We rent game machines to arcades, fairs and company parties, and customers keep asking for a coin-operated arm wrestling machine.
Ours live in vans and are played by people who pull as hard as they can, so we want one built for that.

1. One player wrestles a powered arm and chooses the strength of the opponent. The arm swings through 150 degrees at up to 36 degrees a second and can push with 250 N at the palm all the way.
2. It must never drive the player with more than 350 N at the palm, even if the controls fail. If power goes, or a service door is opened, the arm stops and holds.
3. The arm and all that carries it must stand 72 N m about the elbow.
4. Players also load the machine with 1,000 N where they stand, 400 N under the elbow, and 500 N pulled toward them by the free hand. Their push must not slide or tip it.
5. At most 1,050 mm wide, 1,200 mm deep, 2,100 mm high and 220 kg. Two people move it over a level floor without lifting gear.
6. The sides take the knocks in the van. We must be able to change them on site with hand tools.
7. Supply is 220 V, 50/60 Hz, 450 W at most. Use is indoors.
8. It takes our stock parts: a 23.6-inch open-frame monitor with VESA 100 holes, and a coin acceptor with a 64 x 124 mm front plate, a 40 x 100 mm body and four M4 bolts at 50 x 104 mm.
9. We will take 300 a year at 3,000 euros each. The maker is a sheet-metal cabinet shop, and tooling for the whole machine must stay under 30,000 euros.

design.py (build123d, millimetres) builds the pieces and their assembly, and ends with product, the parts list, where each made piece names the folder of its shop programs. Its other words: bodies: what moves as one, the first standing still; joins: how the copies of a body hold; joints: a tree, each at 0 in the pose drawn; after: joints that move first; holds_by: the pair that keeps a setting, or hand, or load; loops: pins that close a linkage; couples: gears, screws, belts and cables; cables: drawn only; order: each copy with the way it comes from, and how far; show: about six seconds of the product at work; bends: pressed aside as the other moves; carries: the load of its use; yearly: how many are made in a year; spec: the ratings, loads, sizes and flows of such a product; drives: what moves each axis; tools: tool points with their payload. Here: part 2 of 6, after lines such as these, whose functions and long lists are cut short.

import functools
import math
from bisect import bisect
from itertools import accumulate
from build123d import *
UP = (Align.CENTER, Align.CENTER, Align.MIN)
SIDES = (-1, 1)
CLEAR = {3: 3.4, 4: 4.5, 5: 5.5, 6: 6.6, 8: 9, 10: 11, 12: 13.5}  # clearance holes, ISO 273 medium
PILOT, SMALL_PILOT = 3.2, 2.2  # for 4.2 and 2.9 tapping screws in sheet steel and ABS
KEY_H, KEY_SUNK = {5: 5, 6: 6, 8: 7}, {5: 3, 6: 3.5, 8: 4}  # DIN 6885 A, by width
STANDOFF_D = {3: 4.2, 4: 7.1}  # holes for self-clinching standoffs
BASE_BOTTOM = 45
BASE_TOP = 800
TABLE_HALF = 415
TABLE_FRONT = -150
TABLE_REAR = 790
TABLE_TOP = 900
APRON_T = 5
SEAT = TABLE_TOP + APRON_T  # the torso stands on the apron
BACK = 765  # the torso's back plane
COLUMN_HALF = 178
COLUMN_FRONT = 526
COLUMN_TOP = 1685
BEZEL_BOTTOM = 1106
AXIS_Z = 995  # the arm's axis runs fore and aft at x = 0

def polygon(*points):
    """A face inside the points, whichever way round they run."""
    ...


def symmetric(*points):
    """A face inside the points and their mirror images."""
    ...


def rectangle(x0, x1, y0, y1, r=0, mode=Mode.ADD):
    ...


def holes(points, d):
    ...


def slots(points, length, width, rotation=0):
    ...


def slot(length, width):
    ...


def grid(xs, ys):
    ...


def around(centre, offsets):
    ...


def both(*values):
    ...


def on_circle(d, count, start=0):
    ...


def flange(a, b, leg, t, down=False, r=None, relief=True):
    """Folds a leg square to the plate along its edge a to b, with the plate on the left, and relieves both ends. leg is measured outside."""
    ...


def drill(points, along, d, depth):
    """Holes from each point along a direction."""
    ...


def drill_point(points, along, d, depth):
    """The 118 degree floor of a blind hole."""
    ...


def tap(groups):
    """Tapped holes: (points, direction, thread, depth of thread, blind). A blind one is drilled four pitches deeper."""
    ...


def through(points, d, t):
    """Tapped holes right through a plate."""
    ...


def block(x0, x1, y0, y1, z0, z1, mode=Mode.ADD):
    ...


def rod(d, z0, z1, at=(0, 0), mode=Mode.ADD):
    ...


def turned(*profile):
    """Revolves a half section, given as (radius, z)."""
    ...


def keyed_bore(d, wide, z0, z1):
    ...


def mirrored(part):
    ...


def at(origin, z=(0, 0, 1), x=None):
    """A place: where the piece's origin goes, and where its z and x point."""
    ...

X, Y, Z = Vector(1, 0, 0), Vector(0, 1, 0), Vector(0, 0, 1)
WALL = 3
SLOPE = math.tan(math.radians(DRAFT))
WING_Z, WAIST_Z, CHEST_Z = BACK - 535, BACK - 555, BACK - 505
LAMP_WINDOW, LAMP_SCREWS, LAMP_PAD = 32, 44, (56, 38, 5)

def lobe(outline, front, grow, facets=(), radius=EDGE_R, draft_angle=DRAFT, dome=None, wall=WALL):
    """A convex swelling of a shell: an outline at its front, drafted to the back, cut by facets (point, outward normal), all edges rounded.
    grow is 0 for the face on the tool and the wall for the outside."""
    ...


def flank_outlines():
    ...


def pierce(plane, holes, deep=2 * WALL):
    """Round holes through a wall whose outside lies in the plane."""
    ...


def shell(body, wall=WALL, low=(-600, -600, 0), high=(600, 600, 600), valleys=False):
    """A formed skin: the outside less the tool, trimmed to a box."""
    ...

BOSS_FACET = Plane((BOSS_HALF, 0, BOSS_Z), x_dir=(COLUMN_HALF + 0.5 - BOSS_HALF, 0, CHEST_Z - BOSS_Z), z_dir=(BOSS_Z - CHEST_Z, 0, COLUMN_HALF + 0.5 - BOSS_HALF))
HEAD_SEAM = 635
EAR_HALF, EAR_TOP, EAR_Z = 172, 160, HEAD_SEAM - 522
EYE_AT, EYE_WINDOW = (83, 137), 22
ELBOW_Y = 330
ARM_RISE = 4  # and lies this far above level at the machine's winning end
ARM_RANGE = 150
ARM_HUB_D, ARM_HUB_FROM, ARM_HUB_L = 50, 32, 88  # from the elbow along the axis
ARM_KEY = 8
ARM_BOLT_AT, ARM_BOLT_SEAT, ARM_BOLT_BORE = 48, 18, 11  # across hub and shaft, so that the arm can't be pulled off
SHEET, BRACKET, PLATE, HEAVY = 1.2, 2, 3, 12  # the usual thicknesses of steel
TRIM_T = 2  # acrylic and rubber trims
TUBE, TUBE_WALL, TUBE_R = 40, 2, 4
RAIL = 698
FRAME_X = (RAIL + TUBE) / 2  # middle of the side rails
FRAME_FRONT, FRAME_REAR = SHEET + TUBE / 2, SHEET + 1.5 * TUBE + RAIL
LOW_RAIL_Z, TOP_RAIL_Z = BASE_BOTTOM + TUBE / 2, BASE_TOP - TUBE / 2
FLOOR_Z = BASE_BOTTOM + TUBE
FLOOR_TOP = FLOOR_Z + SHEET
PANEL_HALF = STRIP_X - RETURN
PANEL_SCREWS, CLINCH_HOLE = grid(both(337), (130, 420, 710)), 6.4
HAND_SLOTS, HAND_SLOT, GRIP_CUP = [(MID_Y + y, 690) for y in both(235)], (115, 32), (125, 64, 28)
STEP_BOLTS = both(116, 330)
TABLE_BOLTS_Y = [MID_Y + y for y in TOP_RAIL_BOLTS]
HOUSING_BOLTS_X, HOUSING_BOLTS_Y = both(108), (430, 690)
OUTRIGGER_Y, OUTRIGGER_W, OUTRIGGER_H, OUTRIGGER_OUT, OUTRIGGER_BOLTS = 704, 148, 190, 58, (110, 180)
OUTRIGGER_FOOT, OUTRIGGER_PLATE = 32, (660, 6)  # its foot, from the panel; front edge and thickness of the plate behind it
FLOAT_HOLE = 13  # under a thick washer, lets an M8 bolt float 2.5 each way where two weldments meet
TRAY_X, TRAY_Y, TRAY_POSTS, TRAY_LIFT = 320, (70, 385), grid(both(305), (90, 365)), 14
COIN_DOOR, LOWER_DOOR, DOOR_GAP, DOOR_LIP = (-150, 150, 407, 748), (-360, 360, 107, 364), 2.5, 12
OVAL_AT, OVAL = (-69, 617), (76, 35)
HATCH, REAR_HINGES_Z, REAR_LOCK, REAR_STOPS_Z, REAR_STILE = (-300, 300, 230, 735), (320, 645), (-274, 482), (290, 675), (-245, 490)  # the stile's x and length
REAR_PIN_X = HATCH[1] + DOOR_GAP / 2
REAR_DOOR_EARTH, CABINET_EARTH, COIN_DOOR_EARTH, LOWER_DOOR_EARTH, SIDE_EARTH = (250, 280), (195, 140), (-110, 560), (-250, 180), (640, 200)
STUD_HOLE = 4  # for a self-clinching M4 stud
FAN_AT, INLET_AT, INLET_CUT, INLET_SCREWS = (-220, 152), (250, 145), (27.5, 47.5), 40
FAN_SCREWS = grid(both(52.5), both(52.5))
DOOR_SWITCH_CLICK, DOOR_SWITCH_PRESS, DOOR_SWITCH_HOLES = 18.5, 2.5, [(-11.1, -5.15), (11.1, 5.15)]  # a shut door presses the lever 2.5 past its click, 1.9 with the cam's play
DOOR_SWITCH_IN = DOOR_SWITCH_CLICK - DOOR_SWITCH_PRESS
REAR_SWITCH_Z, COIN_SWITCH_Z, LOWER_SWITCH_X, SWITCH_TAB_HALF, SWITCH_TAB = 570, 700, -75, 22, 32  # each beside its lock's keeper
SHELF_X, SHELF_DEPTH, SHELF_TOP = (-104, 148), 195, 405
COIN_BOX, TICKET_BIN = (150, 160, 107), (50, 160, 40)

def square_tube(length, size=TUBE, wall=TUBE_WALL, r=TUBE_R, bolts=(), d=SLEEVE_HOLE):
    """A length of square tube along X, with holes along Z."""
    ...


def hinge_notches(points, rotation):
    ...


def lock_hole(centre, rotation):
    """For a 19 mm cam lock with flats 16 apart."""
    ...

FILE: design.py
def make_rear_panel():
    x0, x1, z0, z1 = HATCH
    side = x0 - DOOR_GAP
    with BuildPart() as panel:
        with BuildSketch():
            rectangle(-PANEL_HALF, PANEL_HALF, BASE_BOTTOM, BASE_TOP)
            rectangle(side, x1 + DOOR_GAP, z0 - DOOR_GAP, z1 + DOOR_GAP, mode=Mode.SUBTRACT)
            hinge_notches(grid((REAR_PIN_X,), REAR_HINGES_Z), 0)
            holes(PANEL_SCREWS, CLINCH_HOLE)
            holes(around(FAN_AT, FAN_SCREWS), CLEAR[4])
            holes([CABINET_EARTH], STUD_HOLE)
            for k in range(-5, 6):
                slots([(FAN_AT[0], FAN_AT[1] + 9 * k)], 2 * round(math.sqrt(54 ** 2 - (9 * k) ** 2)), 6)
            with Locations(INLET_AT):
                Rectangle(*INLET_CUT, mode=Mode.SUBTRACT)  # IEC 60320 C14 inlet with switch
            holes(around(INLET_AT, grid(both(INLET_SCREWS / 2), (0,))), SMALL_PILOT)
        extrude(amount=SHEET)
        flange((side, REAR_SWITCH_Z - SWITCH_TAB_HALF), (side, REAR_SWITCH_Z + SWITCH_TAB_HALF), SWITCH_TAB, SHEET)
        drill([(side, REAR_SWITCH_Z - x, SHEET + DOOR_SWITCH_IN - y) for x, y in DOOR_SWITCH_HOLES], -X, SMALL_PILOT, SHEET)
    return panel.part


def make_rear_door():
    x0, x1, z0, z1 = HATCH
    with BuildPart() as door:
        with BuildSketch():
            rectangle(*HATCH)
            hinge_notches(grid((REAR_PIN_X,), REAR_HINGES_Z), 0)
            lock_hole(REAR_LOCK, 0)
            holes([REAR_DOOR_EARTH], STUD_HOLE)
            slots(grid(both(150), range(z1 - 130, z1 - 39, 15)), 140, 6)
        extrude(amount=SHEET)
        flange((x0 + 8, z0), (x1 - 8, z0), DOOR_LIP, SHEET)
        flange((x1 - 8, z1), (x0 + 8, z1), DOOR_LIP, SHEET)
    return door.part


def make_outrigger():
    half, relief = OUTRIGGER_W / 2, 2.5 * PLATE
    with BuildPart() as outrigger:
        with BuildSketch():
            rectangle(-half, half, 0, OUTRIGGER_H)
            holes([(0, z - BASE_BOTTOM) for z in OUTRIGGER_BOLTS], CLEAR[8])
        extrude(amount=PLATE)
        flange((half, relief), (half, OUTRIGGER_H), OUTRIGGER_OUT, PLATE)
        flange((-half, OUTRIGGER_H), (-half, relief), OUTRIGGER_OUT, PLATE)
        flange((relief - half, 0), (half - relief, 0), OUTRIGGER_OUT, PLATE)
        split(bisect_by=Plane((0, OUTRIGGER_H, 18), z_dir=(0, OUTRIGGER_OUT - 18, OUTRIGGER_H - 15)), keep=Keep.BOTTOM)
        drill([(0, 0, OUTRIGGER_FOOT)], Y, CLEAR[12], PLATE)  # for its levelling foot
    return outrigger.part


def make_outrigger_plate():
    """Takes the outrigger's bolts into the rear upright and the floor."""
    front, t = OUTRIGGER_PLATE
    with BuildPart() as plate:
        with BuildSketch():
            rectangle(front, FRAME_REAR - TUBE / 2, FLOOR_TOP, BASE_BOTTOM + OUTRIGGER_H)
            holes(grid((OUTRIGGER_Y,), OUTRIGGER_BOLTS), CLEAR[8])
        extrude(amount=t)
    return plate.part


def make_coin_shelf():
    x0, x1 = SHELF_X
    with BuildPart() as shelf:
        with BuildSketch():
            rectangle(x0, x1, 0, SHELF_DEPTH)
        extrude(amount=BRACKET)
        flange((x1, DOOR_LIP + 2), (x1, SHELF_DEPTH - 5), 16, BRACKET)
        flange((x0, SHELF_DEPTH - 5), (x0, DOOR_LIP + 2), 16, BRACKET)
        flange((x1 - 5, SHELF_DEPTH), (x0 + 5, SHELF_DEPTH), 16, BRACKET)
    return shelf.part


def open_box(w, d, h):
    corners = [(-w / 2, -d / 2), (w / 2, -d / 2), (w / 2, d / 2), (-w / 2, d / 2)]
    with BuildPart() as box:
        with BuildSketch():
            Rectangle(w, d)
        extrude(amount=SHEET)
        for a, b in zip(corners, corners[1:] + corners[:1]):
            inset = (Vector(b) - Vector(a)).normalized() * 2.5 * SHEET
            flange(tuple(Vector(a) + inset)[:2], tuple(Vector(b) - inset)[:2], h, SHEET)
    return box.part


def make_grip_cup():  # behind each hand slot, its top level with the slot's so that the fingers bear on a flat
    return open_box(*GRIP_CUP)


def make_coin_box():
    _, d, h = COIN_BOX
    with BuildPart() as box:
        add(open_box(*COIN_BOX))
        extrude(Plane.XZ * Pos(0, h - 24) * slot(80, 22), amount=d, mode=Mode.SUBTRACT)
    return box.part


def make_ticket_bin():
    return open_box(*TICKET_BIN)


def make_ticket_plate():
    long, wide = OVAL
    with BuildPart() as plate:
        with BuildSketch():
            Ellipse(long / 2, wide / 2)
        extrude(amount=TRIM_T)
    return plate.part


# ---- The step
STEP_HALF, STEP_DEPTH, STEP_R, STEP_TOP, MAT_T, STEP_RIB = 395, 280, 25, 45, 4, 20
STEP_RIB_WALL, STEP_RIB_R = 2, 3
STEP_Z = STEP_TOP - MAT_T - PLATE
MAT_SCREWS = grid((-334, 0, 334), (-40, -264))
STEP_RIBS_Y, STEP_FEET_X = (-110, -240), (-330, 0, 330)


def step_outline(rear):
    rectangle(-STEP_HALF, STEP_HALF, -STEP_DEPTH, 40, STEP_R)
    rectangle(-STEP_HALF, STEP_HALF, rear, 40, mode=Mode.SUBTRACT)


def make_step_plate():
    half = STEP_HALF - 2.5 * PLATE
    with BuildPart() as plate:
        with BuildSketch():
            step_outline(0)
            holes(MAT_SCREWS, CLEAR[6])
        extrude(amount=PLATE)
        flange((half, 0), (-half, 0), FLOOR_Z - STEP_Z, PLATE)
        drill([(x, 0, LOW_RAIL_Z - STEP_Z) for x in STEP_BOLTS], -Y, FLOAT_HOLE, PLATE)
    return plate.part


def make_step_mat():
    with BuildPart() as mat:
        with BuildSketch():
            step_outline(-2.5 * PLATE)
            holes(MAT_SCREWS, CLEAR[6])
        extrude(amount=MAT_T)
    return mat.part


def make_step_rim():
    with BuildPart() as rim:
        with BuildSketch():
            rectangle(-STEP_HALF, STEP_HALF, 0, STEP_RIB)
        extrude(amount=BRACKET)
        flange((STEP_HALF, 0), (STEP_HALF, STEP_RIB), STEP_DEPTH - 8, BRACKET, r=STEP_R - BRACKET, relief=False)
        flange((-STEP_HALF, STEP_RIB), (-STEP_HALF, 0), STEP_DEPTH - 8, BRACKET, r=STEP_R - BRACKET, relief=False)
    return rim.part


def make_step_rib():
    with BuildPart() as rib:
        add(square_tube(2 * (STEP_HALF - BRACKET), STEP_RIB, STEP_RIB_WALL, STEP_RIB_R))
        drill([(x, 0, -STEP_RIB / 2) for x in STEP_FEET_X], Z, CLEAR[8], STEP_RIB_WALL)
    return rib.part


# ---- The table: a formed shell on a welded steel deck
TABLE_R, TABLE_REAR_R, TABLE_EDGE_R = 55, 20, 12
DECK_TOP = TABLE_TOP - WALL
DECK_Z = DECK_TOP - BRACKET
DECK_INSET, DECK_LIP = 18, 60
STAY_Y, STAY_W, STAY_X, STAY_Z, STAY_BOLTS = 558, 56, 150, 920, both(15)  # the stays tie the drive's head to the deck
STAY_DECK_BOLTS = grid(both(STAY_X), [STAY_Y + y for y in STAY_BOLTS])
POST_PLATE, PAN_EARTH = (80, 6), (-200, -25)
BEARER_Y, BEARER_W = (-110, 775), 40
BEARER_H = DECK_Z - BASE_TOP - SHEET
CROSS_RAILS_Y = (130, 350, 755)
PAN_SCREW_Y = -80
DRIVE_OPENING = (-135, 135, 450, 735)
COLUMN_OPENING = (-212, 212, COLUMN_FRONT - 3, BACK + 3)
COLUMN_BOLTS = grid(both(194), (570, 710))
PAD_AT, PAD_D, PAD_H, PAD_DISC_D, PAD_STUDS = (115, -18), 175, 45, 160, grid(both(45), (0,))
POST_AT, POST_D, POST_H, POST_BASE_D, POST_BASE_H, POST_STEM_D = (-284, 210), 26, 133, 48, 11, 20
CONTROL_AT, CONTROL_D, CONTROL_T, CONTROL_HOLE, BUTTON_HOLE = (-131, -40), 170, 5, 148, 24.3
BUTTONS = [(-45, -33, 35), (45, -33, -35), (0, 36, 0)]  # x, y and turn
CONTROL_SCREWS = on_circle(159, 3, 30)
CARD_AT, CARD, CARD_SCREWS = (-294, 4), (140, 195, 3), grid(both(50), both(88))
STOP_BUTTON_Z, STOP_GROMMET_Z, PANEL_BUTTON_HOLE, RESET_BUTTON_AT = 825, 834, 22.5, (-250, -42)  # the stop is in the table's left side, beside the hand on the post; the reset is under the table
STOP_SEAT = Plane((-TABLE_HALF + (STOP_BUTTON_Z - BASE_TOP) * SLOPE, POST_AT[1], STOP_BUTTON_Z - BASE_TOP), x_dir=Y, z_dir=(-1, 0, SLOPE))
APRON_EDGE = [(231, 180), (287, 310), (TABLE_HALF - 9, 316), (TABLE_HALF - 9, TABLE_REAR - 10)]
BLOCK, BLOCK_LEAD_IN = 25, 7  # glued into the shells for their screws, which the countersink leads in
BOSS_BLOCK_AT = BOSS_FACET.from_local_coords((105, 0, -WALL - BLOCK / 2))  # on the slanting sides, where a driver passes clear of the drive
BOSS_BLOCKS = [(x, BACK - BOSS_BLOCK_AT.Z) for x in both(BOSS_BLOCK_AT.X)]
CHEST_BLOCKS = [(x, BACK - CHEST_Z + WALL + BLOCK / 2) for x in both(226, 325)]
HOOD_Y, HOOD_W, HOOD_HALF, HOOD_TOP, HOOD_SCREWS_X = 612, 44, 146, 1137, both(161)
TRIM_SCREWS = around(CONTROL_AT, CONTROL_SCREWS) + around(CARD_AT, CARD_SCREWS)


def table_outline(inset):
    """The table's plan, this far inside its lower edge."""
    with BuildSketch(mode=Mode.PRIVATE) as plan:
        rectangle(-TABLE_HALF + inset, TABLE_HALF - inset, TABLE_FRONT + inset, TABLE_REAR - inset)
        fillet(plan.vertices().group_by(Axis.Y)[0], TABLE_R - inset)
        fillet(plan.vertices().group_by(Axis.Y)[-1], max(TABLE_REAR_R - inset, 4))
    return plan.face()


@functools.cache
def table_body(grow):
    high = TABLE_TOP - BASE_TOP
    return lobe(table_outline(high * SLOPE), high, grow, radius=TABLE_EDGE_R)


def torso_opening():
    """Where drive and column pass the table's shell and the apron."""
    with BuildSketch(mode=Mode.PRIVATE) as opening:
        rectangle(*DRIVE_OPENING, 8)
        rectangle(*COLUMN_OPENING, 8)
    return opening.face()


TABLE_HOLES = [(*CONTROL_AT, CONTROL_HOLE), (*POST_AT, POST_BASE_D + 1), *[(*p, CLEAR[6]) for p in around(PAD_AT, PAD_STUDS)],
               *[(*p, 5) for p in BOSS_BLOCKS + CHEST_BLOCKS], *[(*p, CLEAR[3]) for p in TRIM_SCREWS]]


def make_table_shell():
    top = Plane.XY.offset(TABLE_TOP - BASE_TOP)
    with BuildPart() as table:
        add(shell(table_body, high=(600, 900, 200)))
        extrude(top * torso_opening(), amount=2 * WALL, dir=-Z, mode=Mode.SUBTRACT)
        pierce(top, TABLE_HOLES)
        pierce(STOP_SEAT, [(0, 0, PANEL_BUTTON_HOLE)])
    return table.part


def make_table_deck():
    with BuildPart() as deck:
        with BuildSketch():
            add(table_outline(DECK_INSET))
            rectangle(*DRIVE_OPENING, 8, Mode.SUBTRACT)
            holes([CONTROL_AT], CONTROL_HOLE)
            holes([POST_AT], CLEAR[10])
            holes(around(PAD_AT, PAD_STUDS), CLEAR[6])
            holes(COLUMN_BOLTS + STAY_DECK_BOLTS, CLEAR[8])
            holes(BOSS_BLOCKS + CHEST_BLOCKS, CLEAR[4])
            holes(TRIM_SCREWS, SMALL_PILOT)
            holes(grid(HOOD_SCREWS_X, (HOOD_Y,)), PILOT)
        extrude(amount=BRACKET)
        flange((-RAIL / 2 - 5, TABLE_FRONT + DECK_INSET), (RAIL / 2 + 5, TABLE_FRONT + DECK_INSET), DECK_LIP, BRACKET, down=True)
    return deck.part


def make_post_plate():
    """Spans two cross rails under the grip post."""
    wide, t = POST_PLATE
    with BuildPart() as plate:
        with BuildSketch():
            rectangle(-wide / 2, wide / 2, CROSS_RAILS_Y[0] + TUBE / 2, CROSS_RAILS_Y[1] - TUBE / 2, 3)
            holes([(0, POST_AT[1])], CLEAR[10])
        extrude(amount=t)
    return plate.part


def table_bearer(stop):
    y0, y1 = BEARER_Y
    with BuildPart() as bearer:
        with BuildSketch():
            rectangle(y0, y1, 0, BEARER_H)
            rectangle(TABLE_FRONT + DECK_INSET + BRACKET, y0, BEARER_H - DECK_LIP + 5, BEARER_H - 5)  # reaches the deck's front lip
            if stop:
                holes([(POST_AT[1], STOP_GROMMET_Z - BASE_TOP - SHEET)], GROMMET_HOLE)
        extrude(amount=BRACKET)
        flange((y0, 0), (y1, 0), BEARER_W, BRACKET)
        flange((y1, BEARER_H), (y0, BEARER_H), BEARER_W, BRACKET)
        drill([(y, 0, TUBE / 2) for y in TABLE_BOLTS_Y], Y, CLEAR[8], BRACKET)
        drill([(PAN_SCREW_Y, 0, TUBE / 2)], Y, PILOT, BRACKET)
    return bearer.part


def make_right_table_bearer():
    return table_bearer(False)


def make_left_table_bearer():
    return mirrored(table_bearer(True))


def make_table_pan():
    with BuildPart() as pan:
        with BuildSketch():
            add(table_outline(WALL + 1))
            rectangle(-RAIL / 2, RAIL / 2, FRAME_FRONT + TUBE / 2, FRAME_REAR - TUBE / 2, 10, Mode.SUBTRACT)
            holes(grid(both(FRAME_X), TABLE_BOLTS_Y), CLEAR[8])
            holes(grid(both(FRAME_X), (PAN_SCREW_Y,)), CLEAR[4])
            holes([RESET_BUTTON_AT], PANEL_BUTTON_HOLE)
            holes([PAN_EARTH], STUD_HOLE)
        extrude(amount=SHEET)
    return pan.part


def make_apron():
    with BuildPart() as apron:
        with BuildSketch():
            add(symmetric(*APRON_EDGE))
            fillet(vertices(), 6)
            add(torso_opening(), mode=Mode.SUBTRACT)
            holes(BOSS_BLOCKS + CHEST_BLOCKS, 5)
        extrude(amount=APRON_T)
    return apron.part


def make_control_plate():
    with BuildPart() as plate:
        with BuildSketch():
            Circle(CONTROL_D / 2)
            holes([(0, 0), *[b[:2] for b in BUTTONS]], BUTTON_HOLE)
            holes(CONTROL_SCREWS, CLEAR[3])
        extrude(amount=CONTROL_T)
    return plate.part


def make_instruction_plate():
    with BuildPart() as plate:
        with BuildSketch():
            RectangleRounded(CARD[0], CARD[1], 6)
            holes(CARD_SCREWS, CLEAR[3])
        extrude(amount=CARD[2])
    return plate.part


def make_pad_disc():
    with BuildPart() as disc:
        with BuildSketch():
            Circle(PAD_DISC_D / 2)
            holes(PAD_STUDS, 6)
        extrude(amount=PLATE)
    return disc.part


def make_elbow_pad():
    with BuildPart() as pad:
        Cone(PAD_D / 2, PAD_D / 2 - 1.5, PAD_H, align=UP)
        fillet(pad.edges().group_by(Axis.Z)[-1], 9)
        Cone(PAD_DISC_D / 2 + 0.3, PAD_DISC_D / 2 + 0.1, PLATE, align=UP, mode=Mode.SUBTRACT)
    return pad.part


POST_TAPS = [([(0, 0, 0)], (0, 0, 1), 10, 20, True)]
POST_L = POST_H + WALL - 3


def post_profile():
    r, stem = POST_BASE_D / 2, POST_STEM_D / 2
    return [(r - 0.5, 0), (r, 0.5), (r, POST_BASE_H - 4), (r - 4, POST_BASE_H), (stem, POST_BASE_H), (stem, POST_L - 1), (stem - 1, POST_L)]


def make_grip_post():
    with BuildPart() as post:
        turned((0, 0), *post_profile(), (0, POST_L))
        tap(POST_TAPS)
    return post.part


# ---- The screen column
COLUMN_IN = COLUMN_HALF - BRACKET
SCREEN_Z, WINDOW = 1380, (290, 515)
GLASS, GASKET_T = (320, 535, 4), 1
LCD, VESA = (318, 542, 38), 100
GLASS_Y = COLUMN_FRONT + BRACKET + GASKET_T
LCD_BACK = GLASS_Y + GLASS[2] + 1 + LCD[2]
LCD_BRACKET_Z, LCD_SCREWS = (1315, 1460), grid((LCD_BACK + 18,), (1335, 1445))
WING_BLOCKS_X, WING_BLOCKS_Z = (240, 400), (SEAT + 510, SEAT + 675)
SHELF_FRONT = BACK - WING_Z + WALL + BLOCK
WING_SHELF, WING_SHELF_LEG, WING_SHELF_HOLES, WING_SHELF_SCREW_X = (30, 245), 32, 18, 320
COLUMN_CABLE, WING_CABLE, HEAD_CABLE, GROMMET_HOLE = (680, 1250), (300, 680), (0, 690), 40
BACK_SCREWS = [*grid(both(COLUMN_HALF + 12), (950, 1250, 1520)), *grid(both(WING_SHELF_SCREW_X), WING_BLOCKS_Z)]
BACK_EARTH = (140, 95)
HEAD_BLOCK_Z = 30  # from the seam
EYE_BRACKET_Y, EYE_BRACKET, EYE_BRACKET_SCREWS, EYE_POST = 588, (226, 158, 30), both(60), 8


def head_block(side, way):
    """A block on the column's top, against the inside of an ear; way is -1 in the face and 1 in the nape."""
    wall = EAR_HALF + (EAR_Z - HEAD_BLOCK_Z) * SLOPE
    outward = Vector(side, way * SLOPE, 0).normalized()
    return at(Vector(side * wall, HEAD_SEAM + way * HEAD_BLOCK_Z, COLUMN_TOP) - outward * (WALL + BLOCK / 2), Z, outward)


HEAD_BLOCKS = [head_block(s, way) for way in SIDES for s in SIDES]


@functools.cache
def make_right_column_side():
    front, top = COLUMN_FRONT + BRACKET, COLUMN_TOP - BRACKET
    with BuildPart() as side:
        with BuildSketch():
            add(polygon((front, DECK_TOP), (BACK, DECK_TOP), (BACK, top), (front + 2.5, top), (front, top - 2.5)))
            holes([COLUMN_CABLE], GROMMET_HOLE)
            holes(LCD_SCREWS, CLEAR[4])
        extrude(amount=BRACKET)
        flange((front + 17, DECK_TOP), (BACK - 5, DECK_TOP), 32, BRACKET)
        flange((BACK, SEAT + 5), (BACK, 1600), 24, BRACKET)
        drill([(y, DECK_TOP, x - COLUMN_IN) for x, y in COLUMN_BOLTS if x > 0], Y, CLEAR[8], BRACKET)
        drill([(BACK, z, x - COLUMN_IN) for x, z in BACK_SCREWS if 0 < x < WING_BLOCKS_X[0]], -X, PILOT, BRACKET)
    return side.part


def make_left_column_side():
    return mirrored(make_right_column_side())


def make_bezel():
    with BuildPart() as bezel:
        with BuildSketch():
            rectangle(-COLUMN_HALF, COLUMN_HALF, BEZEL_BOTTOM, COLUMN_TOP)
            with Locations((0, SCREEN_Z)):
                RectangleRounded(*WINDOW, 2, mode=Mode.SUBTRACT)
        extrude(amount=BRACKET)
        flange((COLUMN_HALF, COLUMN_TOP), (-COLUMN_HALF, COLUMN_TOP), BACK - COLUMN_FRONT, BRACKET)
        for points, d in (([tuple(b.position)[:2] for b in HEAD_BLOCKS], CLEAR[4]), ([HEAD_CABLE], GROMMET_HOLE), (grid(EYE_BRACKET_SCREWS, (EYE_BRACKET_Y + 18,)), PILOT)):
            drill([(x, COLUMN_TOP, y - COLUMN_FRONT) for x, y in points], -Y, d, BRACKET)
    return bezel.part


def make_glass_gasket():
    """Double-sided foam tape that bonds the glass; it seals nothing."""
    with BuildPart() as gasket:
        with BuildSketch():
            RectangleRounded(GLASS[0], GLASS[1], 2)
            RectangleRounded(WINDOW[0] + 2, WINDOW[1] + 2, 2, mode=Mode.SUBTRACT)
        extrude(amount=GASKET_T)
    return gasket.part


VESA_SCREWS = grid(both(VESA / 2), both(VESA / 2))


def make_screen_bracket():
    z0, z1 = LCD_BRACKET_Z
    with BuildPart() as bracket:
        with BuildSketch():
            rectangle(-COLUMN_IN, COLUMN_IN, z0, z1)
            holes(around((0, SCREEN_Z), VESA_SCREWS), CLEAR[4])  # VESA 100
        extrude(amount=BRACKET)
        flange((COLUMN_IN, z0), (COLUMN_IN, z1), 30, BRACKET)
        flange((-COLUMN_IN, z1), (-COLUMN_IN, z0), 30, BRACKET)
        for s in SIDES:
            drill([(s * COLUMN_IN, z, y - LCD_BACK) for y, z in LCD_SCREWS], -s * X, PILOT, BRACKET)
    return bracket.part


def make_wing_shelf():
    (x0, x1), depth, high = WING_SHELF, BACK - SHELF_FRONT, WING_SHELF_HOLES
    with BuildPart() as shelf:
        with BuildSketch():
            rectangle(x0, x1, 0, depth)
            rectangle(0, x0, 12, depth - 12)
            holes([(WING_CABLE[0] - COLUMN_HALF, WING_CABLE[1] - SHELF_FRONT)], GROMMET_HOLE)
        extrude(amount=BRACKET)
        flange((0, depth - 12), (0, 12), 22, BRACKET, relief=False)
        flange((x0, 0), (x1, 0), WING_SHELF_LEG, BRACKET, relief=False)
        flange((x1, depth), (x0, depth), WING_SHELF_LEG, BRACKET, relief=False)
        drill([(x - COLUMN_HALF, 0, high) for x in WING_BLOCKS_X], Y, CLEAR[4], BRACKET)
        drill([(x - COLUMN_HALF, depth, high) for x in WING_BLOCKS_X], -Y, 12, BRACKET)  # for the driver
        drill([(WING_SHELF_SCREW_X - COLUMN_HALF, depth, high)], -Y, PILOT, BRACKET)
    return shelf.part


def make_shell_block():
    with BuildPart() as cube:
        Box(BLOCK, BLOCK, BLOCK, align=UP)
        Cylinder(PILOT / 2, BLOCK, align=UP, mode=Mode.SUBTRACT)
        Cone(BLOCK_LEAD_IN / 2, 0, BLOCK_LEAD_IN / 2, align=UP, mode=Mode.SUBTRACT)
    return cube.part


EYE_HEIGHT = EYE_AT[1] - 8
EYE_POSTS = around((0, EYE_HEIGHT), grid(both(EYE_AT[0]), both(LAMP_SCREWS / 2)))


def make_eye_bracket():
    w, h, foot = EYE_BRACKET
    with BuildPart() as bracket:
        with BuildSketch():
            rectangle(-w / 2, w / 2, -10, h + 4, 10)
            rectangle(-w / 2, w / 2, -10, 0, mode=Mode.SUBTRACT)
            holes(EYE_POSTS, STANDOFF_D[3])
            holes(grid(both(EYE_AT[0]), (EYE_HEIGHT,)), LAMP_WINDOW)
            holes([(0, 80)], 60)
        extrude(amount=BRACKET)
        flange((-w / 2, 0), (w / 2, 0), foot, BRACKET)
        drill([(x, 0, 18) for x in EYE_BRACKET_SCREWS], Y, CLEAR[4], BRACKET)
    return bracket.part


def make_back_panel():
    with BuildPart() as panel:
        with BuildSketch():
            for outline, front in zip(flank_outlines(), (WING_Z, WING_Z, WAIST_Z, CHEST_Z)):
                add(offset(outline, front * SLOPE - 1, kind=Kind.ARC, mode=Mode.PRIVATE))
            rectangle(0, COLUMN_HALF, 0, COLUMN_TOP - SEAT)
            rectangle(0, 600, -100, 1, mode=Mode.SUBTRACT)
            mirror(about=Plane.YZ)
            holes([(x, z - SEAT) for x, z in BACK_SCREWS], CLEAR[4])
            holes([BACK_EARTH], STUD_HOLE)
            slots(grid(both(80), range(640, 731, 15)), 120, 6)
        extrude(amount=SHEET)
    return panel.part


# ---- The drive, all: gear motor, powder clutch, pinion shaft with damper and brake, chain, arm shaft. Stations are y.
SMALL_TEETH, LARGE_TEETH, CHAIN_LINKS = 12, 60, 86
CHAIN_PITCH, CHAIN_ROLLER, TOOTH_W = 12.7, 8.51, 7.2  # ISO 606 08B-1
SMALL_R, LARGE_R = (CHAIN_PITCH / 2 / math.sin(math.pi / n) for n in (SMALL_TEETH, LARGE_TEETH))
CENTRES = 300
for _ in range(8):  # the centre distance at which the chain closes
    CHAIN_LEAN = math.asin((LARGE_R - SMALL_R) / CENTRES)
    CHAIN_RUN = (CHAIN_LINKS - SMALL_TEETH * (0.5 - CHAIN_LEAN / math.pi) - LARGE_TEETH * (0.5 + CHAIN_LEAN / math.pi)) / 2
    CENTRES = CHAIN_RUN * CHAIN_PITCH / math.cos(CHAIN_LEAN)
LOW_Z = AXIS_Z - CENTRES
SMALL_PHASE = 90 + math.degrees(CHAIN_LEAN) - 360 / SMALL_TEETH
LARGE_PHASE = 90 + math.degrees(CHAIN_LEAN) - (math.ceil(CHAIN_RUN) - CHAIN_RUN) * 360 / LARGE_TEETH
SPROCKET_Y = 610
FIT = 0.02  # off each shaft seat, h7
HOUSING_HALF = 84
# The carrier: four bored bulkheads, lined up by spigoted pillars and drawn together by tie rods. It stands on four jack studs, whose nuts tension the chain.
BULKHEAD, PILLARS = (160, 144), grid(both(68), both(56))
PILLAR_D, PILLAR_BORE, PILLAR_SPIGOT, PILLAR_SPIGOT_L, PILLAR_CHAMFER = 20, 10, 14, 5, 0.5
JACKS_X, JACK_L, JACK_SUNK, JACK_SEAT_Z, JACK_PLATE = both(50), 55, 14, 603, (40, 6)
TIE_ROD_L = 440
SET_HOLE = 3  # holes this much larger than their bolts take up the welding tolerances
RING_Y, RINGS_Z, RING_SCREWS = 672, (565, 850), grid(both(12), (-15,))  # cable rings
MOTOR_Y, CLUTCH_Y, FRONT_WALL_Y, REAR_WALL_Y = BULKHEADS_Y = (266, 466, 555, 666)  # the bulkheads' front faces
JACKS_Y = [y + HEAVY / 2 for y in (MOTOR_Y, REAR_WALL_Y)]
PILLAR_SPANS = [b - a - HEAVY for a, b in zip(BULKHEADS_Y, BULKHEADS_Y[1:])]
PILLOWS_Y, PILLOW_RISE, PILLOW_BOLTS = (480, 670), 36.5, both(52.5)
HEAD_TOP = AXIS_Z - PILLOW_RISE
HEAD_Z = HEAD_TOP - HEAVY
FRONT_DECK, REAR_DECK, CHAIN_NOTCH_Z = (455, 590), (632, 695), 820
HOUSING_FOOT, HOUSING_WEBS_Y, HOUSING_WEB_Z, GUSSETS_Y, GUSSET_H = (400, 720), (405, 712), (100, 520), (508, 645), 140
MOTOR_OFFSET, MOTOR_FLANGE, MOTOR_PCD, MOTOR_BOSS, GEARHEAD_L, MOTOR_L = 18, 90, 104, 34, 65, 135
STUB_D, MOTOR_STUB = 15, 42
CLUTCH_D, CLUTCH_L, CLUTCH_SPIGOT, CLUTCH_PCD, CLUTCH_STUBS = 152, 118, 42, 100, (35, 45)
COUPLING_D, COUPLING_L, COUPLINGS_Y, COUPLING_SCREWS = 40, 55, (283, 486), (11, 44)
DAMPER_D, DAMPER_T, DAMPER_SCREWS = 64, 12, grid((0,), both(41))
FLANGE_SPIGOT, FLANGE_BOLTS, BRAKE_PCD = 62, on_circle(78, 4, 45), 112  # UCFC204, and the brake
BRAKE_SCREWS = on_circle(BRAKE_PCD, 3, 90)
PINION_Y, PINION_D = (516, 556, 712), 20  # the ends and the shoulder
PINION_KEYS = [(536, 36, 5, STUB_D), (620, 25, 6, PINION_D), (697, 20, 6, PINION_D)]  # middle, length, width, on this diameter; DIN 6885 A
SHAFT_D, SHAFT_Y = 25, (394, 710, 741.5, 760)  # the ends and shoulders
TAIL_D, TAIL_FLAT, TAIL_NUT, TAIL_THREAD = 12, 4.5, 8, 16  # the flat, from the axis and in line with the keys, clocks the discs
CIRCLIP_GROOVE, CIRCLIP_SLOT = 23.9, 1.3  # DIN 471 25 x 1.2
PILLOW_BLOCK_B, PILLOW_BLOCK_SHORT = 34.1, 14.3  # UCP205: its inner ring's length, and from its middle to its short end
CIRCLIPS_Y = [PILLOWS_Y[1] + PILLOW_BLOCK_SHORT - y for y in (PILLOW_BLOCK_B + CIRCLIP_SLOT, 0)]  # either side of the rear bearing
SHAFT_KEYS = [(422, 40, ARM_KEY, SHAFT_D), (588, 32, ARM_KEY, SHAFT_D)]
HUB_D, HUB_SPIGOT, HUB_Y, HUB_PCD = 68, 36, 570, 52
HUB_L = SPROCKET_Y - TOOTH_W / 2 - HUB_Y
BUFFER_X, BUFFER_D, BUFFER_H, LUG_R, OVERRUN = 58, 40, 30, 80, 3
LUG_TURN = ARM_RISE + ARM_RANGE / 2  # from the keys to the lug
ENCODER_Y, READER_SCREWS, READER_FOOT_SCREWS = 512, grid((49.3,), both(14)), grid((46, 68), (530,))
DISC_D, DISC_PITCH, DISC_T, SPACER_D = 100, 15, 2, 22
DISCS_Y = [SHAFT_Y[1] + k * DISC_PITCH for k in range(3)]
WIN_TURN, CENTRE_TURN, LOSS_TURN = 10, 75, 140  # where the arm is when each disc's edge passes its switch
SENSOR_Z, SENSOR_H, SENSOR_SCREWS, SENSOR_SHELF_HALF, EDGE_SCREWS_X = 925, 26, both(9.5), 68, both(58)
GUARD_HALF, GUARD_TOP, COLLAR_D = 121, 1078, 70
SHOE_W, SHOE_Z, SHOE_SCREWS, SHOE_R, SHOE_SLIDE = 20, (76, 116), (84, 102), 6, 5  # heights are from the pinion's axis
SHOE_HOLES, SHOE_HOLE_DEEP = [(HOUSING_HALF, z, SHOE_W / 2) for z in SHOE_SCREWS], 14  # blind: the screws end 4 short of the face or more
SHOE_FACE = [((SMALL_R + 6 + z * math.sin(CHAIN_LEAN)) / math.cos(CHAIN_LEAN), z) for z in SHOE_Z]  # along the edges of the chain's plates


def housing_side(shoe):
    (y0, y1), nose = HOUSING_FOOT, JACKS_Y[0] - JACK_PLATE[0] / 2
    with BuildPart() as side:
        with BuildSketch():
            add(polygon((y0, FLOOR_TOP), (y1, FLOOR_TOP), (y1, 540), (REAR_DECK[1], 600), (REAR_DECK[1], HEAD_Z), (REAR_DECK[0], HEAD_Z), (REAR_DECK[0], CHAIN_NOTCH_Z),
                        (FRONT_DECK[1], CHAIN_NOTCH_Z), (FRONT_DECK[1], HEAD_Z), (FRONT_DECK[0], HEAD_Z), (FRONT_DECK[0], 850), (y0, 630), (nose, 630), (nose, 585), (y0, 480)))
            rectangle(y0 + 50, y1 - 50, 160, 530, 30, Mode.SUBTRACT)
            for a, b in zip(BULKHEADS_Y[1:], BULKHEADS_Y[2:]):
                rectangle(a + HEAVY + 8, b - 8, LOW_Z - 42, LOW_Z + 42, 10, Mode.SUBTRACT)
            holes([(STAY_Y + y, STAY_Z) for y in STAY_BOLTS], CLEAR[8])
            holes([p for z in RINGS_Z for p in around((RING_Y, z), RING_SCREWS)], CLEAR[4])
            if shoe:
                slots([(SPROCKET_Y, LOW_Z + z) for z in SHOE_SCREWS], CLEAR[4] + 2 * SHOE_SLIDE, CLEAR[4], 90)
        extrude(amount=PLATE)
        flange((y0, FLOOR_TOP), (y1, FLOOR_TOP), 42, PLATE)
        drill([(y, FLOOR_TOP, HOUSING_BOLTS_X[1] - HOUSING_HALF) for y in HOUSING_BOLTS_Y], Y, FLOAT_HOLE, PLATE)
    return side.part


def make_right_housing_side():
    return housing_side(True)


def make_left_housing_side():
    return mirrored(housing_side(False))


def make_housing_stay():
    out = STAY_X - HOUSING_HALF - PLATE
    with BuildPart() as stay:
        with BuildSketch():
            rectangle(0, out + 18, -STAY_W / 2, STAY_W / 2)
            holes(grid((out,), STAY_BOLTS), 8 + SET_HOLE)
        extrude(amount=PLATE)
        flange((0, STAY_W / 2), (0, -STAY_W / 2), STAY_Z - DECK_TOP + 17, PLATE)
        drill([(0, y, STAY_Z - DECK_TOP) for y in STAY_BOLTS], X, 8 + SET_HOLE, PLATE)
    return stay.part


def make_housing_web():
    z0, z1 = HOUSING_WEB_Z
    with BuildPart() as web:
        with BuildSketch():
            rectangle(-HOUSING_HALF, HOUSING_HALF, z0, z1 - 50)
            holes([(0, z) for z in range(z0 + 70, z1 - 90, 115)], 80)
        extrude(amount=PLATE)
    return web.part


def make_housing_gusset():
    with BuildPart() as gusset:
        with BuildSketch():
            rectangle(-HOUSING_HALF, HOUSING_HALF, -GUSSET_H, 0)
            holes([(0, -GUSSET_H / 2)], 60)
        extrude(amount=PLATE)
    return gusset.part


def make_jack_plate():
    wide, t = JACK_PLATE
    with BuildPart() as plate:
        with BuildSketch():
            Rectangle(2 * HOUSING_HALF, wide)
            holes(grid(JACKS_X, (0,)), 8 + SET_HOLE)
        extrude(amount=t)
    return plate.part


def edge_taps(y, way):
    return [(x, y, HEAVY / 2) for x in EDGE_SCREWS_X], (0, way, 0), 5, 9, True


FRONT_DECK_TAPS = [through(grid(PILLOW_BOLTS, PILLOWS_Y[:1]), 10, HEAVY), through(grid(both(BUFFER_X), (HUB_Y - HEAVY / 2,)), 8, HEAVY), through(READER_FOOT_SCREWS, 5, HEAVY), edge_taps(FRONT_DECK[0], 1)]
REAR_DECK_TAPS = [through(grid(PILLOW_BOLTS, PILLOWS_Y[1:]), 10, HEAVY), edge_taps(REAR_DECK[1], -1)]


def bearing_deck(span, taps):
    with BuildPart() as deck:
        with BuildSketch():
            rectangle(-HOUSING_HALF - 8, HOUSING_HALF + 8, *span, 3)
        extrude(amount=HEAVY)
        tap(taps)
    return deck.part


def make_front_bearing_deck():
    return bearing_deck(FRONT_DECK, FRONT_DECK_TAPS)


def make_rear_bearing_deck():
    return bearing_deck(REAR_DECK, REAR_DECK_TAPS)


MOTOR_BOLTS = around((0, -MOTOR_OFFSET), on_circle(MOTOR_PCD, 4, 45))
CLUTCH_BOLTS = on_circle(CLUTCH_PCD, 4, 45)
JACK_TAPS = ([(x, -BULKHEAD[1] / 2, HEAVY / 2) for x in JACKS_X], (0, 1, 0), 8, JACK_SUNK, True)
MOTOR_WALL_TAPS = [JACK_TAPS, through(MOTOR_BOLTS, 6, HEAVY)]
FRONT_WALL_TAPS = [through(FLANGE_BOLTS, 10, HEAVY), through(DAMPER_SCREWS, 5, HEAVY)]

REAR_WALL_TAPS = [JACK_TAPS, through(FLANGE_BOLTS, 10, HEAVY), through(BRAKE_SCREWS, 6, HEAVY)]


def bulkhead(pilot, taps=(), bolts=()):
    """The pilot is bored H7 for its unit's spigot, in one set-up with the pillars' reamed holes."""
    with BuildPart() as wall:
        with BuildSketch():
            RectangleRounded(*BULKHEAD, 6)
            holes([(0, 0)], pilot)
        extrude(amount=HEAVY)
        drill([(*p, 0) for p in PILLARS], Z, PILLAR_SPIGOT, HEAVY)
        if bolts:
            drill([(*p, 0) for p in bolts], Z, CLEAR[6], HEAVY)
        tap(taps)
    return wall.part


def make_motor_bulkhead():
    return bulkhead(MOTOR_BOSS, MOTOR_WALL_TAPS)


def make_clutch_bulkhead():
    return bulkhead(CLUTCH_SPIGOT, bolts=CLUTCH_BOLTS)


def make_front_bearing_bulkhead():
    return bulkhead(FLANGE_SPIGOT, FRONT_WALL_TAPS)


def make_rear_bearing_bulkhead():
    return bulkhead(FLANGE_SPIGOT, REAR_WALL_TAPS)


def pillar_end():
    """(radius, depth) of either spigot and its shoulder, from its end face."""
    r, spigot = PILLAR_D / 2, (PILLAR_SPIGOT - FIT) / 2
    return [(spigot - PILLAR_CHAMFER, 0), (spigot, PILLAR_CHAMFER), (spigot, PILLAR_SPIGOT_L), (r - PILLAR_CHAMFER, PILLAR_SPIGOT_L), (r, PILLAR_SPIGOT_L + PILLAR_CHAMFER)]


def pillar(span):
    """Its shoulders are z = 0 and the span."""
    end = [(PILLAR_BORE / 2, 0), *pillar_end()]
    with BuildPart() as tube:
        turned(*[(r, z - PILLAR_SPIGOT_L) for r, z in end], *[(r, span + PILLAR_SPIGOT_L - z) for r, z in end[::-1]])
    return tube.part


def make_clutch_pillar():
    return pillar(PILLAR_SPANS[0])


def make_damper_pillar():
    return pillar(PILLAR_SPANS[1])


def make_pinion_pillar():
    return pillar(PILLAR_SPANS[2])


def keyseats(keys):
    for middle, long, wide, d in keys:
        extrude(Plane((d / 2 - KEY_SUNK[wide], 0, middle), x_dir=Z, z_dir=X) * slot(long, wide), amount=wide, dir=X, mode=Mode.SUBTRACT)


def arm_shaft_profile(stock=0):
    """(radius, station), with grinding stock on the seat."""
    (y0, y1, y2, y3), r, tail, thread = SHAFT_Y, (SHAFT_D - FIT) / 2, (TAIL_D - FIT) / 2, TAIL_NUT / 2
    return [(r - 1, y0), (r + stock, y0 + 1 + stock), (r + stock, y1 - 1 - stock), (r - 1, y1), (tail, y1), (tail, y2 - 0.3), (tail - 0.3, y2), (thread, y2), (thread, y3 - 0.8), (thread - 0.8, y3)]


SHAFT_CROSS_HOLE = [(0, SHAFT_D / 2, ELBOW_Y + ARM_HUB_FROM + ARM_BOLT_AT)]


def make_arm_shaft():
    with BuildPart() as shaft:
        turned((0, SHAFT_Y[0]), *arm_shaft_profile(), (0, SHAFT_Y[-1]))
        keyseats(SHAFT_KEYS)
        block(TAIL_FLAT, TAIL_D, -TAIL_D, TAIL_D, *SHAFT_Y[1:3], Mode.SUBTRACT)
        drill(SHAFT_CROSS_HOLE, -Y, CLEAR[6], SHAFT_D)
        with Locations(*[(0, 0, y) for y in CIRCLIPS_Y]):
            add(ring(CIRCLIP_GROOVE, SHAFT_D + 1, CIRCLIP_SLOT), mode=Mode.SUBTRACT)
    return shaft.part


def pinion_shaft_profile(stock=0):
    (y0, y1, y2), (a, b) = PINION_Y, ((d - FIT) / 2 for d in (STUB_D, PINION_D))
    return [(a - 0.8, y0), (a + stock, y0 + 0.8 + stock), (a + stock, y1), (b - 0.8, y1), (b + stock, y1 + 0.8 + stock), (b + stock, y2 - 0.8 - stock), (b - 0.8, y2)]


def make_pinion_shaft():
    with BuildPart() as shaft:
        turned((0, PINION_Y[0]), *pinion_shaft_profile(), (0, PINION_Y[-1]))
        keyseats(PINION_KEYS)
    return shaft.part


HUB_BOLTS, LUG_BOLTS, HUB_BOLT_HOLE = on_circle(HUB_PCD, 4, 45), on_circle(HUB_PCD, 4, 45 - LUG_TURN), 8.4
HUB_TAPS = [([(HUB_D / 2, 0, HUB_L / 2)], (-1, 0, 0), 8, 24, False)]
HUB_ENDS = (-6.5, HUB_L + 6.5)


HUB_CHAMFER = 0.6


def hub_end():
    """(radius, depth) of either spigot and its shoulder, from its end face."""
    r, spigot, long = HUB_D / 2, (HUB_SPIGOT - 2 * FIT) / 2, HUB_ENDS[1] - HUB_L
    return [(spigot - HUB_CHAMFER, 0), (spigot, HUB_CHAMFER), (spigot, long), (r - 1, long), (r, long + 1)]


def make_sprocket_hub():
    bore, (z0, z1) = SHAFT_D / 2, HUB_ENDS
    end = [(bore, HUB_CHAMFER), (bore + HUB_CHAMFER, 0), *hub_end()]
    with BuildPart() as hub:
        turned(*[(r, z0 + z) for r, z in end], *[(r, z1 - z) for r, z in end[::-1]])
        keyed_bore(SHAFT_D, ARM_KEY, z0, z1)
        drill([(*p, 0) for p in HUB_BOLTS], Z, HUB_BOLT_HOLE, HUB_L)
        tap(HUB_TAPS)
    return hub.part


def make_stop_lug():
    """Its flanks lie level on the buffers just beyond each end of the range."""
    half = math.radians(90 - ARM_RANGE / 2 - OVERRUN)
    wide = lambda x: x * math.tan(half) + (PILLOW_RISE - BUFFER_H) / math.cos(half)
    with BuildPart() as lug:
        with BuildSketch():
            add(polygon((0, -wide(0)), (LUG_R, -wide(LUG_R)), (LUG_R, wide(LUG_R)), (0, wide(0))))
            fillet(vertices().group_by(Axis.X)[-1], 3)
            Circle(HUB_D / 2 + 1)
            holes([(0, 0)], HUB_SPIGOT + 0.3)
        extrude(amount=HEAVY)
        drill([(*p, 0) for p in LUG_BOLTS], Z, HUB_BOLT_HOLE, HEAVY)
    return lug.part


def vane_disc(turn, marks):
    """Its vane fills the switch from this turn of the arm onward, for half a circle. The marks count its place on the shaft."""
    with BuildPart() as disc:
        with BuildSketch():
            Circle(DISC_D / 2)
            Rectangle(2 * DISC_D, DISC_D, rotation=ARM_RISE + turn, align=(Align.CENTER, Align.MIN), mode=Mode.SUBTRACT)
            Circle(DISC_D / 2 - 14)
            with BuildSketch(mode=Mode.SUBTRACT):
                Circle(TAIL_D / 2 + 0.05)
                rectangle(TAIL_FLAT + 0.05, TAIL_D, -TAIL_D, TAIL_D, mode=Mode.SUBTRACT)
            holes(on_circle(DISC_D / 2, 24)[:marks], 3)
        extrude(amount=DISC_T)
    return disc.part


def make_win_disc():
    return vane_disc(WIN_TURN - 180, 1)


def make_detection_disc():
    return vane_disc(CENTRE_TURN - 180, 2)


def make_loss_disc():
    return vane_disc(LOSS_TURN, 3)


SPACER_BORE, SPACER_L, SPACER_CHAMFER = 12.5, DISC_PITCH - DISC_T, 0.4


def make_disc_spacer():
    r, bore = SPACER_D / 2, SPACER_BORE / 2
    with BuildPart() as spacer:
        turned((bore, 0), (r, 0), (r, SPACER_L - SPACER_CHAMFER), (r - SPACER_CHAMFER, SPACER_L), (bore, SPACER_L))
    return spacer.part


SENSOR_PLACES = [(0, y + DISC_T / 2) for y in DISCS_Y]
SENSOR_SHELF_TAPS = [through([(x, y - REAR_DECK[1]) for _, y in SENSOR_PLACES for x in SENSOR_SCREWS], 3, PLATE)]


def make_sensor_shelf():
    half, low = SENSOR_SHELF_HALF, SENSOR_Z - PLATE
    with BuildPart() as shelf:
        with BuildSketch():
            add(symmetric((half, 0), (half, 14), (24, 58)))
        extrude(amount=PLATE)
        flange((-half, 0), (half, 0), HEAD_TOP + 1 - low, PLATE)
        drill([(x, 0, HEAD_Z + HEAVY / 2 - low) for x in EDGE_SCREWS_X], Y, CLEAR[5], PLATE)
        tap(SENSOR_SHELF_TAPS)
    return shelf.part


READER_BRACKET_TAPS = [through([(x, PILLOW_RISE + z) for x, z in READER_SCREWS], 3, PLATE)]


def make_reader_bracket():
    x0, x1 = 37, 77
    with BuildPart() as bracket:
        with BuildSketch():
            rectangle(x0, x1, -5, PILLOW_RISE + 22, 4)
            rectangle(x0, x1, -5, 0, mode=Mode.SUBTRACT)
        extrude(amount=PLATE)
        flange((x0, 0), (x1, 0), 30, PLATE, down=True)
        drill([(x, 0, ENCODER_Y - y) for x, y in READER_FOOT_SCREWS], Y, 5 + SET_HOLE, PLATE)
        tap(READER_BRACKET_TAPS)
    return bracket.part


def make_arch_guard():
    with BuildPart() as guard:
        with BuildSketch():
            rectangle(-GUARD_HALF, GUARD_HALF, SEAT + 2, GUARD_TOP, 6)
            holes([(0, AXIS_Z)], SHAFT_D + 7)
            holes(grid(EDGE_SCREWS_X, (HEAD_Z + HEAVY / 2,)), CLEAR[5])
        extrude(amount=BRACKET)
    return guard.part


def make_shaft_collar():
    with BuildPart() as collar:
        with BuildSketch():
            Circle(COLLAR_D / 2)
            holes([(0, 0)], SHAFT_D + 1)
        extrude(amount=TRIM_T)
    return collar.part


def make_chain_hood():
    high, foot = HOOD_TOP - DECK_TOP, 28
    with BuildPart() as hood:
        with BuildSketch():
            Rectangle(2 * HOOD_HALF, HOOD_W)
        extrude(amount=BRACKET)
        flange((HOOD_HALF, -HOOD_W / 2), (HOOD_HALF, HOOD_W / 2), high - 2 * BRACKET, BRACKET)
        flange((-HOOD_HALF, HOOD_W / 2), (-HOOD_HALF, -HOOD_W / 2), high - 2 * BRACKET, BRACKET)
        with BuildPart(mode=Mode.PRIVATE) as toe:
            with BuildSketch():
                rectangle(HOOD_HALF - BRACKET, HOOD_HALF + foot, -HOOD_W / 2, HOOD_W / 2)
                holes([(HOOD_SCREWS_X[1], 0)], CLEAR[4])
            extrude(amount=BRACKET)
            flange((HOOD_HALF - BRACKET, HOOD_W / 2), (HOOD_HALF - BRACKET, -HOOD_W / 2), 10, BRACKET, down=True)
        with Locations((0, 0, high - BRACKET), Location((0, 0, high - BRACKET), (0, 0, 180))):
            add(toe.part)
    return hood.part


def make_chain_shoe():
    """Keeps the chain's run from slapping when the load reverses."""
    with BuildPart() as shoe:
        with BuildSketch():
            add(polygon(*SHOE_FACE, *grid((HOUSING_HALF,), SHOE_Z[::-1])))
            fillet(vertices().sort_by(Axis.X)[:2], SHOE_R)
        extrude(amount=SHOE_W)
        drill(SHOE_HOLES, -X, PILOT, SHOE_HOLE_DEEP)
        drill_point(SHOE_HOLES, -X, PILOT, SHOE_HOLE_DEEP)
    return shoe.part


# ---- Electrics, all. Places on the tray are (x, y).
TRAY_Z = FLOOR_Z + TRAY_LIFT
TRAY_TOP = TRAY_Z + SHEET
SUPPLIES = {24: ((60, 320), 129, 52.5), 12: ((45, 205), 159, 58.5)}  # place, length, screws along it
SUPPLY_W, SUPPLY_H, SUPPLY_SCREWS_Y = 97, 30, both(38.5)
CAPACITOR_AT = (175, 215)
EARTH_STUD_AT = (170, 350)
IO_BOARD_AT, IO_BOARD, IO_BOARD_SCREWS, IO_POST = (-195, 298), (180, 120), grid((-85, 0, 85), both(55)), 8
IO_PLUGS = {"supply": (70, 53), "contact": (52, 53), "clutch": (34, 53), "brake": (16, 53), "stop": (-13, 53), "encoder": (-28, -52), "acceptor": (14, -52), "dispenser": (30, -52), "counter": (45, -52), "usb": (-87, -8),
            **{f"relay {k}": (-27 - 13 * k, 53) for k in range(2)}, **{f"lamps {k}": (-53 - 10 * (k % 3), 53 - 10 * (k // 3)) for k in range(6)},
            **{f"switch {k}": (-72 + 14 * k, -52) for k in range(3)}, **{f"button {k}": (62 + 10 * (k % 2), -52 + 10 * (k // 2)) for k in range(4)}}  # a socket to each cable
LAMP_PLUGS = {"in": 0, "on": 11, "branch": -11}  # three sockets in parallel
EARTH_WAYS, EARTH_PITCH = 14, 7
LAMP_BOARD, BOARD_T, BOARD_R = (56, 34), 1.6, 3
EAR = 3
# Bought units: places, turn, length, width, height. Each is drawn as a box with two ears, without its rail, socket or terminal cover
MODULES = {"Mains filter": ([(245, 335)], 0, 62, 50, 32), "Leakage breaker": ([(285, 235)], 90, 80, 36, 70), "Safety relay": ([(235, 235)], 90, 99, 22.5, 114),
           "Motor relay": ([(165, 115), (250, 115)], 0, 44, 45, 23), "Game computer": ([(-195, 150)], 0, 170, 115, 40), "Amplifier": ([(45, 110)], 0, 90, 60, 28),
           "Coin counter": ([(-68, 300)], 90, 48, 30, 25), "Surge resistor": ([(165, 162), (250, 162)], 0, 28, 16, 15), "Earth bar": ([(148, 312)], 90, 104, 12, 16),
           "Clutch limiter": ([(-62, 360)], 0, 44, 30, 20)}
MODULE_PLACES = {name: [Location((*p, TRAY_TOP), (0, 0, turn)) for p in places] for name, (places, turn, *_) in MODULES.items()}
MODULE_SCREWS = [place * Pos(x, 0, EAR) for name, (_, _, long, _, _) in MODULES.items() for place in MODULE_PLACES[name] for x in both(long / 2 + 6)]
SUPPLY_SCREWS = [p for centre, _, x in SUPPLIES.values() for p in around(centre, grid(both(x), SUPPLY_SCREWS_Y))]


def make_electronics_tray():
    y0, y1 = TRAY_Y
    with BuildPart() as tray:
        with BuildSketch():
            rectangle(-TRAY_X, TRAY_X, y0, y1)
            holes(TRAY_POSTS, CLEAR[4])
            holes([tuple(p.position)[:2] for p in MODULE_SCREWS], PILOT)
            holes(SUPPLY_SCREWS, CLEAR[3])
            holes([CAPACITOR_AT], 8.5)
            holes([EARTH_STUD_AT], STUD_HOLE)
            holes(around(IO_BOARD_AT, IO_BOARD_SCREWS), STANDOFF_D[3])
        extrude(amount=SHEET)
        flange((-TRAY_X, y0), (TRAY_X, y0), 10, SHEET, down=True)
        flange((TRAY_X, y1), (-TRAY_X, y1), 10, SHEET, down=True)
    return tray.part


def circuit_board(size, screws):
    with BuildPart() as board:
        with BuildSketch():
            RectangleRounded(*size, BOARD_R)
            holes(screws, 3.2)
        extrude(amount=BOARD_T)
    return board.part


LAMP_BOARD_SCREWS = grid(both(LAMP_SCREWS / 2), (0,))


def make_io_board():
    return circuit_board(IO_BOARD, IO_BOARD_SCREWS)


def make_lamp_board():
    return circuit_board(LAMP_BOARD, LAMP_BOARD_SCREWS)


# ---- Standard fasteners: the head bears on z = 0 and the shank points to -z
def screw(d, length, head_d, head_h, crown, socket=0, point=None):
    """A screw with a hexagon socket, or else a cross recess."""
    tip = point or (0.12 * d, 0.38 * d)
    with BuildPart() as part:
        turned((0, -length), (tip[1], -length), (d / 2, tip[0] - length), (d / 2, 0), (head_d / 2, 0), (head_d / 2, head_h - crown), (head_d / 2 - 0.35 * crown, head_h - 0.4 * crown), (head_d / 2 - crown, head_h), (0, head_h))
        with BuildSketch(Plane.XY.offset(head_h)):
            if socket:
                RegularPolygon(socket / 2, 6, major_radius=False)
            else:
                Rectangle(0.5 * head_d, 0.12 * head_d)
                Rectangle(0.12 * head_d, 0.5 * head_d)
        extrude(amount=-0.5 * head_h, mode=Mode.SUBTRACT)
    return part.part


@functools.cache
def cap_screw(d, length):
    head, key = {3: (5.5, 2.5), 4: (7, 3), 5: (8.5, 4), 6: (10, 5), 8: (13, 6), 10: (16, 8)}[d]
    return screw(d, length, head, d, 0.1 * d, key)


@functools.cache
def button_screw(d, length):
    head, key = {3: (5.7, 2), 4: (7.6, 2.5), 5: (9.5, 3), 6: (10.5, 4), 8: (14, 5)}[d]
    return screw(d, length, head, 0.55 * d, 0.46 * d, key)


@functools.cache
def tapping_screw(d, length):
    return screw(d, length, *{2.9: (5.5, 2.4, 1.1), 4.2: (8, 3.5, 1.6)}[d], point=(0.8 * d, 0.1 * d))


@functools.cache
def set_screw(d, length):
    with BuildPart() as part:
        turned((0, -length), (0.4 * d, -length), (d / 2, 0.1 * d - length), (d / 2, 0), (0, 0))
        with BuildSketch():
            RegularPolygon(d / 4, 6, major_radius=False)
        extrude(amount=-0.4 * length, mode=Mode.SUBTRACT)
    return part.part


@functools.cache
def threaded_rod(d, length):
    with BuildPart() as part:
        rod(d, -length, 0)
    return part.part


@functools.cache
def nut(d, flats, high, collar=0, sides=6):
    with BuildPart() as part:
        with BuildSketch():
            RegularPolygon(flats / 2, sides, major_radius=False, rotation=45 * (sides == 4))
        extrude(amount=high)
        if collar:
            rod(0.92 * flats, high, high + collar)
        rod(d, 0, high + collar, mode=Mode.SUBTRACT)
    return part.part


@functools.cache
def ring(bore, outside, high):
    with BuildPart() as part:
        rod(outside, 0, high)
        if bore:
            rod(bore, 0, high, mode=Mode.SUBTRACT)
    return part.part


@functools.cache
def key(long, wide):
    with BuildPart() as part:
        with BuildSketch():
            SlotOverall(long, wide)
        extrude(amount=KEY_H[wide])
    return part.part


WELD_NUT_H = 6.5


def make_weld_nut():
    return nut(8, 14, WELD_NUT_H, sides=4)
